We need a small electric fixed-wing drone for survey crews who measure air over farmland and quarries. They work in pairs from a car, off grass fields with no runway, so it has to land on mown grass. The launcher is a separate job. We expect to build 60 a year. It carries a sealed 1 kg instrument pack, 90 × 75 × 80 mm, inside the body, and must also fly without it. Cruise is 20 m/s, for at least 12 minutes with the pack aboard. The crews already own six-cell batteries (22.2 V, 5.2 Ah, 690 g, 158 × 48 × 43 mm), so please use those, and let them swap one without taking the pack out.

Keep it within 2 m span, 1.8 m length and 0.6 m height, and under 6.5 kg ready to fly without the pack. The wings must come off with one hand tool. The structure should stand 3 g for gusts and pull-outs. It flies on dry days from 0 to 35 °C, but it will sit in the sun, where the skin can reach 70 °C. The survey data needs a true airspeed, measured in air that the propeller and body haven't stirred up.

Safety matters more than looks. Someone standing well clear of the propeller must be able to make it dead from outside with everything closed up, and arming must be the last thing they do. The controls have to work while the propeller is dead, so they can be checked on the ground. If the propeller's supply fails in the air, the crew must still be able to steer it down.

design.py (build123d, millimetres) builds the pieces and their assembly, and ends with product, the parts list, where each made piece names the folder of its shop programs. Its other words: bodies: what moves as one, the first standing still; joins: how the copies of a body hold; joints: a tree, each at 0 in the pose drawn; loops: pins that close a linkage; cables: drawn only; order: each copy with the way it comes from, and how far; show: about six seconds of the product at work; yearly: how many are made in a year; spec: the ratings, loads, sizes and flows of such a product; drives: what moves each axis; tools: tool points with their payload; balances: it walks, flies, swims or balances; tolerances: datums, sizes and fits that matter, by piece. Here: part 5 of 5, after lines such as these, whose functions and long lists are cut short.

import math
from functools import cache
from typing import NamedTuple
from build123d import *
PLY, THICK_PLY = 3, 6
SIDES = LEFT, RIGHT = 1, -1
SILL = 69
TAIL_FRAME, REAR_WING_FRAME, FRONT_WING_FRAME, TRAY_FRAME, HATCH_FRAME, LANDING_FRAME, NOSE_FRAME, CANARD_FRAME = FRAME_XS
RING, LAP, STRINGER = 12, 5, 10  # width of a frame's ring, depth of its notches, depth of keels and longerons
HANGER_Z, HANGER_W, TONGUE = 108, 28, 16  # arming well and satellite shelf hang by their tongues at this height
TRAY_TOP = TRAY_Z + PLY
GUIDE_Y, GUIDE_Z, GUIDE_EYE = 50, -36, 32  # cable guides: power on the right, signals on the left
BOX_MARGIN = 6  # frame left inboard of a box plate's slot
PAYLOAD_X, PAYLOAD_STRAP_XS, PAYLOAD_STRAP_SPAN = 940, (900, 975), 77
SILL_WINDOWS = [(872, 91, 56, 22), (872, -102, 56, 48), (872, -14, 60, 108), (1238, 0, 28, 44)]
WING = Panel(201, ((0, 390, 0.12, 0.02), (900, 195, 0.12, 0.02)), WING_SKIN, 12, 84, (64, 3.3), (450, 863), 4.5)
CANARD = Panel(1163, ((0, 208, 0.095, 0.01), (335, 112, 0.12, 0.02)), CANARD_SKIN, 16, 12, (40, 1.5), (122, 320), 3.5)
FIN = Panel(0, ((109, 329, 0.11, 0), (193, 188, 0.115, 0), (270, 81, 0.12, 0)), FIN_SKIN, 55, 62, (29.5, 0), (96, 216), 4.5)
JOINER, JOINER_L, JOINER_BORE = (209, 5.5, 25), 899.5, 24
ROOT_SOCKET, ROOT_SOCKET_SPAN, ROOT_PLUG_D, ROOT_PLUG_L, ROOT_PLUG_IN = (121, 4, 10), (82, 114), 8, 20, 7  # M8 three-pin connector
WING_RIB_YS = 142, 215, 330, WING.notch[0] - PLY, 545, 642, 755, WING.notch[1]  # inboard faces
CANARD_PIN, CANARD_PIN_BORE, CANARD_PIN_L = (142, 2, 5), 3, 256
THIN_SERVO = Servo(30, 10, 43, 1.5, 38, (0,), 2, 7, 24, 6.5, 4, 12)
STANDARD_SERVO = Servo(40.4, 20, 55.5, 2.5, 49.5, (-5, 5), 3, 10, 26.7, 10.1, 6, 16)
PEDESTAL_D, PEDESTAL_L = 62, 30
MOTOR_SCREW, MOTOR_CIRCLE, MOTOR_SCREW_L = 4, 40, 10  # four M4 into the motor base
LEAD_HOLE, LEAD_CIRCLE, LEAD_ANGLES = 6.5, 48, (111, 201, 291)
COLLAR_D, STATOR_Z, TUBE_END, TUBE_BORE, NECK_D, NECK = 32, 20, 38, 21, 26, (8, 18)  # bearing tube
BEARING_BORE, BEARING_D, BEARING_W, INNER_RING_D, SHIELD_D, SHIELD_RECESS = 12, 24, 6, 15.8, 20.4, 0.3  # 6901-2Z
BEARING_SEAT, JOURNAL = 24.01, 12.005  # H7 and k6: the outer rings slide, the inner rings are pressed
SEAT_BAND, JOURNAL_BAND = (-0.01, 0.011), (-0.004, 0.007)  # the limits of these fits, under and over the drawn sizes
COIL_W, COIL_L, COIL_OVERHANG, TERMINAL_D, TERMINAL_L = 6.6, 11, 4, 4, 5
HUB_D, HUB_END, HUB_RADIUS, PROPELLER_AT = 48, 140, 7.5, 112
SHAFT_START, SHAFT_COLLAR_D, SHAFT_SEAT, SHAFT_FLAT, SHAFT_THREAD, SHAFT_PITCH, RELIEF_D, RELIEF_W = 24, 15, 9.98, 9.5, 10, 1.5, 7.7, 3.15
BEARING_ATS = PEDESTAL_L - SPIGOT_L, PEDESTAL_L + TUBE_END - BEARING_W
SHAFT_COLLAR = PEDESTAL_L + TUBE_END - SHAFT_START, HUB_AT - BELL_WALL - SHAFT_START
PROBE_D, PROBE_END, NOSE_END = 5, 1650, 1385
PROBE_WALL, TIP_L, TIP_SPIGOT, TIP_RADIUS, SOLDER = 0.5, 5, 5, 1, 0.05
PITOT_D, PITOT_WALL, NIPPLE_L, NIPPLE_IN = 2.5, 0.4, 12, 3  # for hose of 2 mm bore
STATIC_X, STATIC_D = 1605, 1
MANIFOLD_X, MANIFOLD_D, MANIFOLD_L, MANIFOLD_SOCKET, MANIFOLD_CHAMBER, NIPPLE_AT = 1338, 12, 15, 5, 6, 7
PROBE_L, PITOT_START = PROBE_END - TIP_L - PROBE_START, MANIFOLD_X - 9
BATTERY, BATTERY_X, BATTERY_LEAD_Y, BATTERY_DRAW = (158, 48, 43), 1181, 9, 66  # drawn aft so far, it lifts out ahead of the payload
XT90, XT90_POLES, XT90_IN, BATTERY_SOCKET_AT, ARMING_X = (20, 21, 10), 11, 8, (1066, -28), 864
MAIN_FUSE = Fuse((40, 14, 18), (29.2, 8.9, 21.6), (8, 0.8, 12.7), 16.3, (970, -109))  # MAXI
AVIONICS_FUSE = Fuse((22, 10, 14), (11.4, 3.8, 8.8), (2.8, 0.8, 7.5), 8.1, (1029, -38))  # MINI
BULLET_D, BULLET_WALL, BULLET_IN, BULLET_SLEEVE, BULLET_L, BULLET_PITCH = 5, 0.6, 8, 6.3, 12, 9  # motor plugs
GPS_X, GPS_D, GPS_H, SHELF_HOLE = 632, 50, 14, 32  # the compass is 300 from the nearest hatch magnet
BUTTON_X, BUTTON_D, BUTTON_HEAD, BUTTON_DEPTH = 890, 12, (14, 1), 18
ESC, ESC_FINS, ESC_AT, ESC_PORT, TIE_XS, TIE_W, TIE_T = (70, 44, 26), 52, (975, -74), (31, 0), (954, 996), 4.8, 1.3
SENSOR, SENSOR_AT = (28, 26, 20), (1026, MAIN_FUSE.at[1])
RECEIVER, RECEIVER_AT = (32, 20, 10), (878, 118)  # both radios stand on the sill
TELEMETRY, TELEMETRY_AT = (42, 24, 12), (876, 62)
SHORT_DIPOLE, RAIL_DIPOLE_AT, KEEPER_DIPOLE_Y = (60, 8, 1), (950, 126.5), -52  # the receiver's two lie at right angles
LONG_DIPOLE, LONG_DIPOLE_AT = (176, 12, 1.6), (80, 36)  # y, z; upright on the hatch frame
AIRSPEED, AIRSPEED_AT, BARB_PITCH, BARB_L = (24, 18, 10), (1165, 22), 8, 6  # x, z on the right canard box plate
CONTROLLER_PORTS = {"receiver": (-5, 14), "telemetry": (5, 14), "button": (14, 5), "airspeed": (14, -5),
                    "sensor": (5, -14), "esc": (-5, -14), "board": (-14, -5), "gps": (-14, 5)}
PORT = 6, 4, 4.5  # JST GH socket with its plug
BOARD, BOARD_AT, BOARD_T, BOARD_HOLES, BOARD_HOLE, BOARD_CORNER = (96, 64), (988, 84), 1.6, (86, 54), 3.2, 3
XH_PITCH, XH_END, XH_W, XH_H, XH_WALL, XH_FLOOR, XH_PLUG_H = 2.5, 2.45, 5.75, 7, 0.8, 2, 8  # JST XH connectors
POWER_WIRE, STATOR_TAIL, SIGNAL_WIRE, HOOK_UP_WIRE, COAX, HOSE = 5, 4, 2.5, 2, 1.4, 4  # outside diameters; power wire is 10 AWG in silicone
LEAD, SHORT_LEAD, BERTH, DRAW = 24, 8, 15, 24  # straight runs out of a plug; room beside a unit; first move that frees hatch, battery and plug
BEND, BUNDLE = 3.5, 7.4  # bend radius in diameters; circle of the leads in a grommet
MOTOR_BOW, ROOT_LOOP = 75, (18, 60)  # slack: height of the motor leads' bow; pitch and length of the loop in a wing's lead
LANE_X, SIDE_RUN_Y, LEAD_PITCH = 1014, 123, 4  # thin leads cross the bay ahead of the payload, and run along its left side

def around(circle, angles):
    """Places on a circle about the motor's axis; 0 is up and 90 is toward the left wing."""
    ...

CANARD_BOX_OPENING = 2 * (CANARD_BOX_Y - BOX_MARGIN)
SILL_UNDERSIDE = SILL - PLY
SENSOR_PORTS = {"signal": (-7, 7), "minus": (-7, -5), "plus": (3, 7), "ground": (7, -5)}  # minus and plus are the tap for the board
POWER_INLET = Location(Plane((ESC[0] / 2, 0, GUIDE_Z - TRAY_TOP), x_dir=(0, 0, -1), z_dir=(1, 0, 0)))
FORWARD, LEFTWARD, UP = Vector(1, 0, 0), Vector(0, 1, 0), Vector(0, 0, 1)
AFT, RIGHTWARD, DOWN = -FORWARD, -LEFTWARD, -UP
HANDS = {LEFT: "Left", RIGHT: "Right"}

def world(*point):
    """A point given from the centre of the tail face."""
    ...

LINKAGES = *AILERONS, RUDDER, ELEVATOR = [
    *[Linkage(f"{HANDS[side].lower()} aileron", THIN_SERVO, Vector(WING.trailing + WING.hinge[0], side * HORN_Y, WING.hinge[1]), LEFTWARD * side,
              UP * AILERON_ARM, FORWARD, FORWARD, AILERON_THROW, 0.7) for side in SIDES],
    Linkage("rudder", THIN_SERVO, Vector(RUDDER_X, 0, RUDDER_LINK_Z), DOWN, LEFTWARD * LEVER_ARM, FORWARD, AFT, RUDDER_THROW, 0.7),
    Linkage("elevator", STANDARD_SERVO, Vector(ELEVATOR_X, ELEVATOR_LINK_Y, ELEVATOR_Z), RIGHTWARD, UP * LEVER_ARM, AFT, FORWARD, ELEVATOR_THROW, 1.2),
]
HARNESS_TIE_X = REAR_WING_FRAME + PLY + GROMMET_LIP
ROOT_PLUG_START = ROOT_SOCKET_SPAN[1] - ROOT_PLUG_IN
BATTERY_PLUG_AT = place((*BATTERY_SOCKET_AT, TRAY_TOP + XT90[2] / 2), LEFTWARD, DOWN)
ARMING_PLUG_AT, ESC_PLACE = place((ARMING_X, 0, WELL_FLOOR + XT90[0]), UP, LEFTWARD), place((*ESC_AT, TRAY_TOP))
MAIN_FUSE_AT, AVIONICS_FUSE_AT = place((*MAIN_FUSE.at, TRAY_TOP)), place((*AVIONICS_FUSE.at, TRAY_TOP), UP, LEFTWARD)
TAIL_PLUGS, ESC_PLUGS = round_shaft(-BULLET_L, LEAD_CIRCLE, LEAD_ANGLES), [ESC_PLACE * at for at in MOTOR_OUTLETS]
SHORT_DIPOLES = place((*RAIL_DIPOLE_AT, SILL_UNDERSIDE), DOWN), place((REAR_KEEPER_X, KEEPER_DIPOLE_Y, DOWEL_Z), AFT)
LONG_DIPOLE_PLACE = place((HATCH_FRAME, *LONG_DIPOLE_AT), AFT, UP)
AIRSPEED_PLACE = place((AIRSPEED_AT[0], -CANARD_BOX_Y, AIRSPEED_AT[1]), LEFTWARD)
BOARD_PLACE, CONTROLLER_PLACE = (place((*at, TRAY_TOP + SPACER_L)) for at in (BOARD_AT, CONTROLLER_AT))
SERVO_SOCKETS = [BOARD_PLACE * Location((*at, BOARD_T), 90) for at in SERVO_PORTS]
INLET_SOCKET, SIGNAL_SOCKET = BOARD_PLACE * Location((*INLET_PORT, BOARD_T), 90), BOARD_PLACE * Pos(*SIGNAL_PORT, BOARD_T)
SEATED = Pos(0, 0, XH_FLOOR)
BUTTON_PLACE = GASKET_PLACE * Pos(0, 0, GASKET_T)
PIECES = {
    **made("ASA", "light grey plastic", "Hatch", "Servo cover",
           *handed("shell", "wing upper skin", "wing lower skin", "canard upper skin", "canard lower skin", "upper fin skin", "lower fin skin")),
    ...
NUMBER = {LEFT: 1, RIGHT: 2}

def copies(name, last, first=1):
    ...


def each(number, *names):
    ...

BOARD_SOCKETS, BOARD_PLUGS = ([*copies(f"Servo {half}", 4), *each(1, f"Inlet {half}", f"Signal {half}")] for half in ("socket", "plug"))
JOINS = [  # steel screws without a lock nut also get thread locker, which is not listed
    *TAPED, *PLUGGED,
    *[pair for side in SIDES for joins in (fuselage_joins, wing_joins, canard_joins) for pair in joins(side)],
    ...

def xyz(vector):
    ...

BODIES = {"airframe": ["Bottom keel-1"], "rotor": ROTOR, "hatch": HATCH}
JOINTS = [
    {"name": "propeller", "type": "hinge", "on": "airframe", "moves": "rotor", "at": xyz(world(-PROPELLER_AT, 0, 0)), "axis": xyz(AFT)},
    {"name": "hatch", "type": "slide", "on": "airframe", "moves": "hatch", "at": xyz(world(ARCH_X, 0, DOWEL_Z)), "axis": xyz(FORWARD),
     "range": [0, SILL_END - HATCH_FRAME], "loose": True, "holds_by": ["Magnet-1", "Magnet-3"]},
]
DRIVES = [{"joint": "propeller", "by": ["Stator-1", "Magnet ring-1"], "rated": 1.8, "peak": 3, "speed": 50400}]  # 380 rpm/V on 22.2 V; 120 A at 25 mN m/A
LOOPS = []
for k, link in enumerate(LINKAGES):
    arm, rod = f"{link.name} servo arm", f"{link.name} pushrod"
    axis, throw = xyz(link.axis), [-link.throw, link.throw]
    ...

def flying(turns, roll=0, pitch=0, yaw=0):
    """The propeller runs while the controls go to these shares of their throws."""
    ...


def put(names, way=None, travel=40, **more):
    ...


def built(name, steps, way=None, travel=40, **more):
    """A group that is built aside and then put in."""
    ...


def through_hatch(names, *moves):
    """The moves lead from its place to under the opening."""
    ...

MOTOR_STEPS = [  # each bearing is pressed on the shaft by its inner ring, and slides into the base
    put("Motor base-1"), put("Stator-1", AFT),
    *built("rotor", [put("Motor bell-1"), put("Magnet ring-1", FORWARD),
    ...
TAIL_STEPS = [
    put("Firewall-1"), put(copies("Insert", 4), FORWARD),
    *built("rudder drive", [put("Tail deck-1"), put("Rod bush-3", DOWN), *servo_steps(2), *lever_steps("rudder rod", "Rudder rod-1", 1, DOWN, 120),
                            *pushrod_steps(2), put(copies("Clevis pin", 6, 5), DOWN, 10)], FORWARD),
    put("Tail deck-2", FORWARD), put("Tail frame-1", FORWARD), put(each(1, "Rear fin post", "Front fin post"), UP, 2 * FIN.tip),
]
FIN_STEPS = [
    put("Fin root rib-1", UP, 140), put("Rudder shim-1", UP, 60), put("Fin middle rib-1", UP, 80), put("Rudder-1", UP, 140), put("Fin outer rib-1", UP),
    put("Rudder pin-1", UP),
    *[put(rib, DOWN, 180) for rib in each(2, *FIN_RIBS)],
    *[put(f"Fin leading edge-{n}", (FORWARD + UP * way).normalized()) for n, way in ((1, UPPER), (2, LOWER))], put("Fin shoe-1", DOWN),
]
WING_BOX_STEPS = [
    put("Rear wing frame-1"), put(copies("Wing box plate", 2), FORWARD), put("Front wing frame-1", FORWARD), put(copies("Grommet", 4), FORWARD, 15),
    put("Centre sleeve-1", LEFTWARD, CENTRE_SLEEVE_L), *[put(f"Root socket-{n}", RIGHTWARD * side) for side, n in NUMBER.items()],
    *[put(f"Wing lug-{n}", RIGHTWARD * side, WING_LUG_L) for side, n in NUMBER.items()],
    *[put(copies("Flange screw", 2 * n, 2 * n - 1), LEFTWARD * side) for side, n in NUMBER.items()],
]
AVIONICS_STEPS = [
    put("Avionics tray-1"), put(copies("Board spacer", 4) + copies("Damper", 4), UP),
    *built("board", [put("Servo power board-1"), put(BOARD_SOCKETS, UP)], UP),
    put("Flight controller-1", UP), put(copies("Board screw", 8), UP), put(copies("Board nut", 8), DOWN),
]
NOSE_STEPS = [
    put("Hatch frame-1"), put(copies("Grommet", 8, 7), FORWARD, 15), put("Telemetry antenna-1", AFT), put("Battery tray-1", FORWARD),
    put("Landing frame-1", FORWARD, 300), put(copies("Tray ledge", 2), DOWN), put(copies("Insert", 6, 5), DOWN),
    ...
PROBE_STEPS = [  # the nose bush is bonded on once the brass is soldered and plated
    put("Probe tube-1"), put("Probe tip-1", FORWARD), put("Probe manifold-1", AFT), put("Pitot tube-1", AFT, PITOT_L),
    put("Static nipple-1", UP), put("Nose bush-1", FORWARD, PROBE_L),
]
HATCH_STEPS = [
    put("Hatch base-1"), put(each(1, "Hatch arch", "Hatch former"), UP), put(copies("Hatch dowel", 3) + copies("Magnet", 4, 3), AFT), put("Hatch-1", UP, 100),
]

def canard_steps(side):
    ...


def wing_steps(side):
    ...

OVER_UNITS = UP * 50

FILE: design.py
ORDER = [
    put("Bottom keel-1"), *built("wing box", WING_BOX_STEPS, UP), put("Tray frame-1", UP), put(copies("Grommet", 6, 5), AFT, 15),
    put("Satellite shelf-1", AFT), put("Satellite module-1", UP),
    *built("nose", NOSE_STEPS, UP),
    *built("tail", TAIL_STEPS, path=[xyz(UP * 2 * LAP), xyz(AFT * 150)]),
    put("Harness tie-1", in_place="tied"), put("Top keel-1", UP), *[put(f"Longeron-{n}", LEFTWARD * side) for side, n in NUMBER.items()], *FIN_STEPS,
    put("Right shell-1", RIGHTWARD, CANARD.tip), *built("probe", PROBE_STEPS, LEFTWARD), put("Left shell-1", LEFTWARD, CANARD.tip),
    *[put(each(1, f"{hand} upper fin skin", f"{hand} lower fin skin"), LEFTWARD * side) for side, hand in HANDS.items()],
    put("Fin tip-1", UP), put(each(1, "Fin skid", "Wear tape"), DOWN), put(copies("Skid screw", 2), DOWN),
    put("Canard pin-1", LEFTWARD, CANARD_PIN_L), *canard_steps(LEFT), *canard_steps(RIGHT),
    put("Wing joiner-1", LEFTWARD, JOINER_L), *wing_steps(LEFT), *wing_steps(RIGHT),
    {"group": "avionics", "steps": AVIONICS_STEPS}, through_hatch("@avionics", OVER_UNITS, RIGHTWARD * 2 * DRAW),
    through_hatch(copies("Large washer", 2)), through_hatch(copies("Tray screw", 2) + BOARD_PLUGS),
    through_hatch(copies("Motor plug", 6, 4), AFT * BERTH, OVER_UNITS, FORWARD * DRAW), through_hatch("Power plug-2", FORWARD * BERTH),
    *built("motor", MOTOR_STEPS, AFT), put(copies("Plate screw", 4), AFT),
    *[put(name, AFT) for name in ("Drive washer-1", "Propeller-1", "Drive washer-2", "Propeller nut-1", "Spinner-1", "Spinner screw-1")],
    through_hatch(each(1, "Main fuse", "Avionics fuse")),
    through_hatch("Dummy pack-1", OVER_UNITS, FORWARD * 2 * BERTH), put(copies("Payload strap", 2), in_place="tied"),
    through_hatch("Battery-1", AFT * BATTERY_DRAW), put("Battery strap-1", in_place="tied"), through_hatch("Power plug-1", LEFTWARD * BERTH),
    *built("hatch", HATCH_STEPS, path=[xyz(FORWARD * DRAW), xyz(UP * 100)]), put("Arming plug-1", UP),
]


# ================================================================ wiring
def cable(d, colour, *corners):
    """Straight runs from corner to corner, with a bend at each."""
    points = [world(corner) for corner in corners]
    ways = [(b - a).normalized() for a, b in zip(points, points[1:])]
    stops = [(points[0], ways[0])]
    for corner, before, after in zip(points[1:], ways, ways[1:]):
        run = max(BEND * d * math.tan(math.radians(before.get_angle(after)) / 2), d)
        stops += [(corner - before * run, before), (corner + after * run, after)]
    return {"d": d, "finish": f"{colour} rubber", "through": [["airframe", xyz(point), xyz(way)] for point, way in [*stops, (points[-1], ways[-1])]]}


def on(location, *point):
    """A point of a placed piece, from the centre of the tail face."""
    return (location * Pos(*point)).position - world(0, 0, 0)


def over(point, z):
    return Vector(point.X, point.Y, z)


def arch(start, end, top):
    """Up out of one socket and down into another."""
    return start, over(start, top), over(end, top), end


def top_port(at, size, port=(0, 0), floor=TRAY_TOP):
    return Vector(at[0] + port[0], at[1] + port[1], floor + size[2] + PORT[2])


def in_grommet(x, side, angle):
    """A lead's place in the bundle that runs through the grommets."""
    (dy, dz), = around(BUNDLE, [angle])
    return Vector(x, side * GUIDE_Y + dy, GUIDE_Z + dz)


def over_lane(start, end, k, z):
    """Up out of a socket on the right, across the bay in the lane's k-th place, and down into one on the left."""
    x = LANE_X + k * LEAD_PITCH
    return start, over(start, z), (x, -GUIDE_Y, z), (x, GUIDE_Y, z), over(end, z), end


PLUS, MINUS = -1, 1
SENSOR_PINS = {name: top_port(SENSOR_AT, SENSOR, at) for name, at in SENSOR_PORTS.items()}


def pole(socket, sign, plugged):
    """Where a lead leaves the back of an XT90 socket, or of the plug in it."""
    return on(socket, 0, sign * XT90_POLES / 2, XT90[0] - XT90_IN if plugged else -XT90[0])


def power_cables():
    live, back = (pole(BATTERY_PLUG_AT, sign, False) for sign in (PLUS, MINUS))
    armed_in, armed_out = (pole(ARMING_PLUG_AT, sign, False) for sign in (PLUS, MINUS))
    esc_plus, esc_minus = (pole(ESC_PLACE * POWER_INLET, sign, True) for sign in (PLUS, MINUS))
    sensor_in, sensor_out = (Vector(SENSOR_AT[0] + way * SENSOR[0] / 2, SENSOR_AT[1], live.Z) for way in (1, -1))
    fuse_in, fuse_out = (on(MAIN_FUSE_AT, way * MAIN_FUSE.holder[0] / 2, 0, XT90[2] / 2) for way in (1, -1))
    beside_fuse, over_sill, over_units, turn = fuse_out.Y + RING, SILL + BERTH, 2, esc_plus.X + LEAD
    cables = []
    for sign, colour in ((PLUS, "red"), (MINUS, "black")):
        cell, plug = Vector(BATTERY_X - BATTERY[0] / 2, BATTERY_LEAD_Y + sign * XT90_POLES / 2, live.Z), pole(BATTERY_PLUG_AT, sign, True)
        cables.append(cable(POWER_WIRE, colour, cell, (plug.X, cell.Y, cell.Z), plug))
    return cables + [
        cable(POWER_WIRE, "red", live, (live.X, sensor_in.Y, live.Z), sensor_in),
        cable(POWER_WIRE, "red", sensor_out, fuse_in),
        cable(POWER_WIRE, "red", fuse_out, (armed_in.X, fuse_out.Y, live.Z), (armed_in.X, fuse_out.Y, over_sill), over(armed_in, over_sill), armed_in),
        cable(POWER_WIRE, "red", armed_out, over(armed_out, over_sill), (armed_out.X, beside_fuse, over_sill), (armed_out.X, beside_fuse, over_units),
              (fuse_in.X, beside_fuse, over_units), (turn, esc_plus.Y, over_units), (turn, esc_plus.Y, esc_plus.Z), esc_plus),
        cable(POWER_WIRE, "black", back, (back.X, esc_minus.Y, back.Z), esc_minus + FORWARD * SHORT_LEAD, esc_minus),
    ]


def tap_cables():
    """The board's supply leaves ahead of main fuse and arming plug, through a fuse of its own."""
    plus, minus = (on(INLET_SOCKET * SEATED, sign * XH_PITCH / 2, 0, XH_PLUG_H) for sign in (PLUS, MINUS))
    fuse_in, fuse_out = (on(AVIONICS_FUSE_AT, way * AVIONICS_FUSE.holder[0] / 2, 0, XT90[2] / 2) for way in (-1, 1))
    ground, earthed = on(BATTERY_PLUG_AT, -XT90[2] / 2, MINUS * XT90_POLES / 2, PLY - XT90[0]), SENSOR_PINS["ground"]
    tap, top = SENSOR_PINS["plus"], -20
    down, up = fuse_in + RIGHTWARD * SHORT_LEAD, Vector(plus.X, GUIDE_Y - SHORT_LEAD, fuse_out.Z)
    return [
        cable(HOOK_UP_WIRE, "black", ground, over(ground, top), (ground.X, earthed.Y, top), over(earthed, top), earthed),
        cable(HOOK_UP_WIRE, "red", tap, over(tap, top), over(down, top), down, fuse_in),
        cable(HOOK_UP_WIRE, "red", fuse_out, up, over(up, top - LEAD_PITCH), over(plus, top - LEAD_PITCH), plus),
        cable(HOOK_UP_WIRE, "black", *over_lane(SENSOR_PINS["minus"], minus, 2, top + 3 * LEAD_PITCH)),
    ]


def motor_cables():
    """The bow behind the wing box is slack for drawing the motor plate off."""
    terminal_x, cables = TERMINAL_L - PEDESTAL_L - STATOR_Z, []
    for tail, esc, angle, colour in zip(TAIL_PLUGS, ESC_PLUGS, LEAD_ANGLES, ("red", "yellow", "black")):
        start, end, plug = on(esc, 0, 0, -BULLET_L), on(tail, 0, 0, BULLET_L), on(tail, 0, 0, -BULLET_L)
        (dy, dz), = around(BUNDLE, [angle])
        guided = [in_grommet(x, RIGHT, angle) for x in (HATCH_FRAME + BERTH, HARNESS_TIE_X + SHORT_LEAD, REAR_WING_FRAME - LEAD + dz)]
        bow = (TAIL_FRAME + REAR_WING_FRAME) / 2, 4 * dy - BERTH, MOTOR_BOW + 2 * dz
        cables += [cable(POWER_WIRE, colour, start, start + AFT * 2 * LEAD, *guided, bow, (TAIL_FRAME + LEAD, end.Y, end.Z), end),
                   cable(STATOR_TAIL, colour, plug, (terminal_x, plug.Y, plug.Z))]
    return cables


def servo_cables():
    plugs = [on(socket * SEATED, 0, 0, XH_PLUG_H) for socket in SERVO_SOCKETS]
    top, root_x, root_z = -22, WING.trailing + ROOT_SOCKET[0], ROOT_SOCKET[1]

    def aft_to(k, x):
        raised, angle = over(plugs[k], top), (270, 0, 180)[k]
        return plugs[k], raised, raised + AFT * 3 * LEAD, in_grommet(HATCH_FRAME + BERTH, LEFT, angle), in_grommet(x, LEFT, angle)

    cables = []
    for k, (side, link) in enumerate(zip(SIDES, AILERONS)):
        case, (pitch, length), near = on(link.seat, 0, 0, -THIN_SERVO.down), ROOT_LOOP, WING_RIB_YS[1] + BERTH
        turns = (0, length), (1, length), (1, 0), (2, 0), (2, length + pitch), (0, length + pitch)
        loop = [(root_x - step * pitch, side * (near + y), root_z) for step, y in turns]
        cables += [
            cable(SIGNAL_WIRE, "orange", *aft_to(k, FRONT_WING_FRAME - LEAD), (root_x, side * LEAD, root_z - LEAD), (root_x, side * LEAD, root_z),
                  (root_x, side * ROOT_SOCKET_SPAN[0], root_z)),
            cable(SIGNAL_WIRE, "orange", (root_x, side * (ROOT_PLUG_START + ROOT_PLUG_L), root_z), *loop,
                  (root_x, side * (WING_RIB_YS[4] + LEAD), root_z), case - link.axis * LEAD, case),
        ]
    rudder = on(RUDDER.seat, THIN_SERVO.middle, THIN_SERVO.width / 2, 4 - THIN_SERVO.down)
    elevator = on(ELEVATOR.seat, STANDARD_SERVO.offset - STANDARD_SERVO.length, 0, 6 - STANDARD_SERVO.down)
    return cables + [
        cable(SIGNAL_WIRE, "orange", *aft_to(2, REAR_WING_FRAME - LEAD), (TAIL_FRAME + LEAD, rudder.Y + LEAD, rudder.Z), rudder + LEFTWARD * LEAD, rudder),
        cable(SIGNAL_WIRE, "orange", plugs[3], over(plugs[3], elevator.Z), (NOSE_FRAME - LEAD, elevator.Y, elevator.Z), elevator),
    ]

def signal_cables():
    port = {name: on(CONTROLLER_PLACE, *at, BOARD_T + PORT[2]) for name, at in CONTROLLER_PORTS.items()}
    gps, button = Vector(GPS_X, GPS_D / 2, HANGER_Z + PLY + GPS_H / 2), on(BUTTON_PLACE, 0, 0, -BUTTON_DEPTH)
    airspeed = on(AIRSPEED_PLACE, -AIRSPEED[0] / 2 - PORT[2], 0, AIRSPEED[2] / 2)
    low, window_y, over_sill, under_sill = -24, SILL_WINDOWS[0][1], SILL + 26, SILL - BERTH

    def along_side(name, k, x):
        """From x, in the k-th place along the bay's left side, to the flight controller."""
        z = low + k * LEAD_PITCH
        return (x, SIDE_RUN_Y, z), (LANE_X + SHORT_LEAD, SIDE_RUN_Y, z), over(port[name], z), port[name]

    def from_radio(name, k, start, x):
        down = Vector(x, window_y, under_sill)
        return *arch(start, down, over_sill), (x, SIDE_RUN_Y, under_sill - LEAD), *along_side(name, k, x)

    foot, inside_cheek = in_grommet(GPS_X, LEFT, 90), BOX_MARGIN - CANARD_BOX_OPENING / 2
    runs = [
        arch(port["board"], on(SIGNAL_SOCKET * SEATED, 0, 0, XH_PLUG_H), low + LEAD_PITCH),
        over_lane(top_port(ESC_AT, ESC, ESC_PORT), port["esc"], 0, low + 3 * LEAD_PITCH),
        over_lane(SENSOR_PINS["signal"], port["sensor"], 1, low + 2 * LEAD_PITCH),
        (gps, over(foot, gps.Z), foot, in_grommet(HATCH_FRAME + SHORT_LEAD, LEFT, 90), *along_side("gps", 0, ARMING_X)),
        from_radio("telemetry", 1, top_port(TELEMETRY_AT, TELEMETRY, floor=SILL), ARMING_X + LEAD_PITCH),
        from_radio("receiver", 2, top_port(RECEIVER_AT, RECEIVER, floor=SILL), RECEIVER_AT[0]),
        (button, over(button, under_sill + LEAD_PITCH), (BUTTON_X, SIDE_RUN_Y, under_sill + LEAD_PITCH), *along_side("button", 3, BUTTON_X)),
        (airspeed, airspeed + AFT * LEAD, (NOSE_FRAME + BERTH, inside_cheek, airspeed.Z), (LANE_X, inside_cheek, airspeed.Z), (LANE_X, GUIDE_Y, airspeed.Z),
         over(port["airspeed"], airspeed.Z), port["airspeed"]),
    ]
    return [cable(SIGNAL_WIRE, "grey", *run) for run in runs]


def antenna_cables():
    rail, keeper = (on(at, 0, 0, SHORT_DIPOLE[2]) for at in SHORT_DIPOLES)
    upright, z = on(LONG_DIPOLE_PLACE, 0, 0, LONG_DIPOLE[2]), SILL + RECEIVER[2] / 2
    side, front = Vector(RECEIVER_AT[0] + BERTH - 2, RECEIVER_AT[1] - RECEIVER[1] / 2, z), Vector(RECEIVER_AT[0] + RECEIVER[0] / 2, RECEIVER_AT[1], z)
    rear, window = Vector(TELEMETRY_AT[0] - TELEMETRY[0] / 2, TELEMETRY_AT[1], z), side + RIGHTWARD * BERTH
    under, across_x = SILL_UNDERSIDE - SHORT_LEAD, front.X + SHORT_LEAD
    runs = [
        (side, window, over(window, under), over(rail, under), rail),
        (front, (across_x, front.Y, z), (across_x, keeper.Y, keeper.Z), keeper),
        (rear, (upright.X - BERTH, rear.Y, z), upright + AFT * BERTH, upright),
    ]
    return [cable(COAX, "black", *run) for run in runs]


def hoses():
    """They pass through the canard frame, right of its middle."""
    total, static = (on(AIRSPEED_PLACE, AIRSPEED[0] / 2 + BARB_L, side * BARB_PITCH / 2, AIRSPEED[2] / 2) for side in SIDES)
    nipple, at_frame = Vector(MANIFOLD_X + NIPPLE_AT, 0, NIPPLE_IN + NIPPLE_L), (CANARD_FRAME, -BERTH)
    return [
        cable(HOSE, "white", total, total + FORWARD * LEAD, (*at_frame, total.Z), (PITOT_START - 21, 0, 8), (PITOT_START - 8, 0, 0), (PITOT_START, 0, 0)),
        cable(HOSE, "white", static, static + FORWARD * LEAD, (*at_frame, static.Z), (nipple.X - 2 * LEAD, 0, nipple.Z + BERTH), nipple + UP * BERTH, nipple),
    ]


def bearing_fits(d, band, start, face):
    """Both bearings' seats on a piece whose z is 0 at start; its datums are the face that it seats on and the front seat."""
    seats = [[d / 2, 0, at + BEARING_W / 2 - start] for at in BEARING_ATS]
    return {"datums": [face, seats[0]], "features": [{"at": seat, "size": list(band), "ra": 0.8} for seat in seats]}


product = {
    "name": "Canard pusher drone",
    "yearly": 60,
    "pieces": PIECES,
    "bodies": BODIES,
    "joins": JOINS,
    "tolerances": {"Motor shaft": bearing_fits(JOURNAL, JOURNAL_BAND, SHAFT_START, [BEARING_BORE / 2, 0, SHAFT_COLLAR[1]]),
                   "Motor base": bearing_fits(BEARING_SEAT, SEAT_BAND, PEDESTAL_L, [(MOTOR_CIRCLE + PEDESTAL_D) / 4, 0, 0])},
    "joints": JOINTS,
    "loops": LOOPS,
    "drives": DRIVES,
    "tools": [{"on": "Battery tray-1", "at": xyz(world(PAYLOAD_X, 0, TRAY_TOP)), "payload_kg": 1}],
    "balances": True,
    # 22.2 V, 120 A peak, all in 10 AWG: battery, XT90 plug (pulled, everything is dead), power module, 100 A fuse, arming plug, XT90 plug,
    #     speed controller with its fan, three coloured leads with a plug at each end, stator (sensorless, no brake or encoder).
    #     The minus lead runs straight from the battery's plug to the speed controller's.
    # Stop: the arming plug stands in an open well on the back. Only the crew's rule makes it go in last, with the hatch shut; pulled, it cuts the propeller drive.
    # 22.2 V, 2 A: the power module's tap feeds the servo power board through the 5 A avionics fuse. Like the 5 V rail it leaves ahead of
    #     main fuse and arming plug, so that the aircraft is set up with a dead motor, and glides under control if the main fuse blows.
    # 6 V, 2 x 3 A: the board's two converters feed the aileron servos (through the root plugs), and the rudder and elevator servos;
    #     each servo draws 1.5 A at most and has its own potentiometer.
    # 5 V, 3 A: the power module feeds the flight controller, and through it receiver, telemetry radio, satellite module,
    #     airspeed sensor and safety button (beside the arming plug; it turns the outputs on, and off again).
    # Signals: the flight controller's throttle lead goes to the speed controller; its eight-way lead takes the four servo pulses and the buzzer
    #     to the board. Three coax leads join radios and antennas, and two hoses probe and airspeed sensor.
    "cables": [*power_cables(), *tap_cables(), *motor_cables(), *servo_cables(), *signal_cables(), *antenna_cables(), *hoses()],
    "order": ORDER,
    "show": [flying(1), flying(3, pitch=1), flying(6, roll=1, yaw=1), flying(9, roll=-1, yaw=-1), flying(12, pitch=-1), flying(15)],
    "spec": {
        "size": [HUB_END + PROBE_END, 2 * WING.tip, 2 * FIN.tip],
        "grams": 5950,
        "volts": 22.2,
        "flows": [
            {"of": "air", "in": xyz(world(PROBE_END - 1, 0, 0)), "out": xyz(world(PITOT_START + 1, 0, 0)), "bore": 1.5},
            {"of": "air", "in": xyz(world(STATIC_X, 0, (PROBE_D - PROBE_WALL) / 2)), "out": xyz(world(MANIFOLD_X + NIPPLE_AT, 0, NIPPLE_IN + NIPPLE_L - 1))},
        ],
    },
}
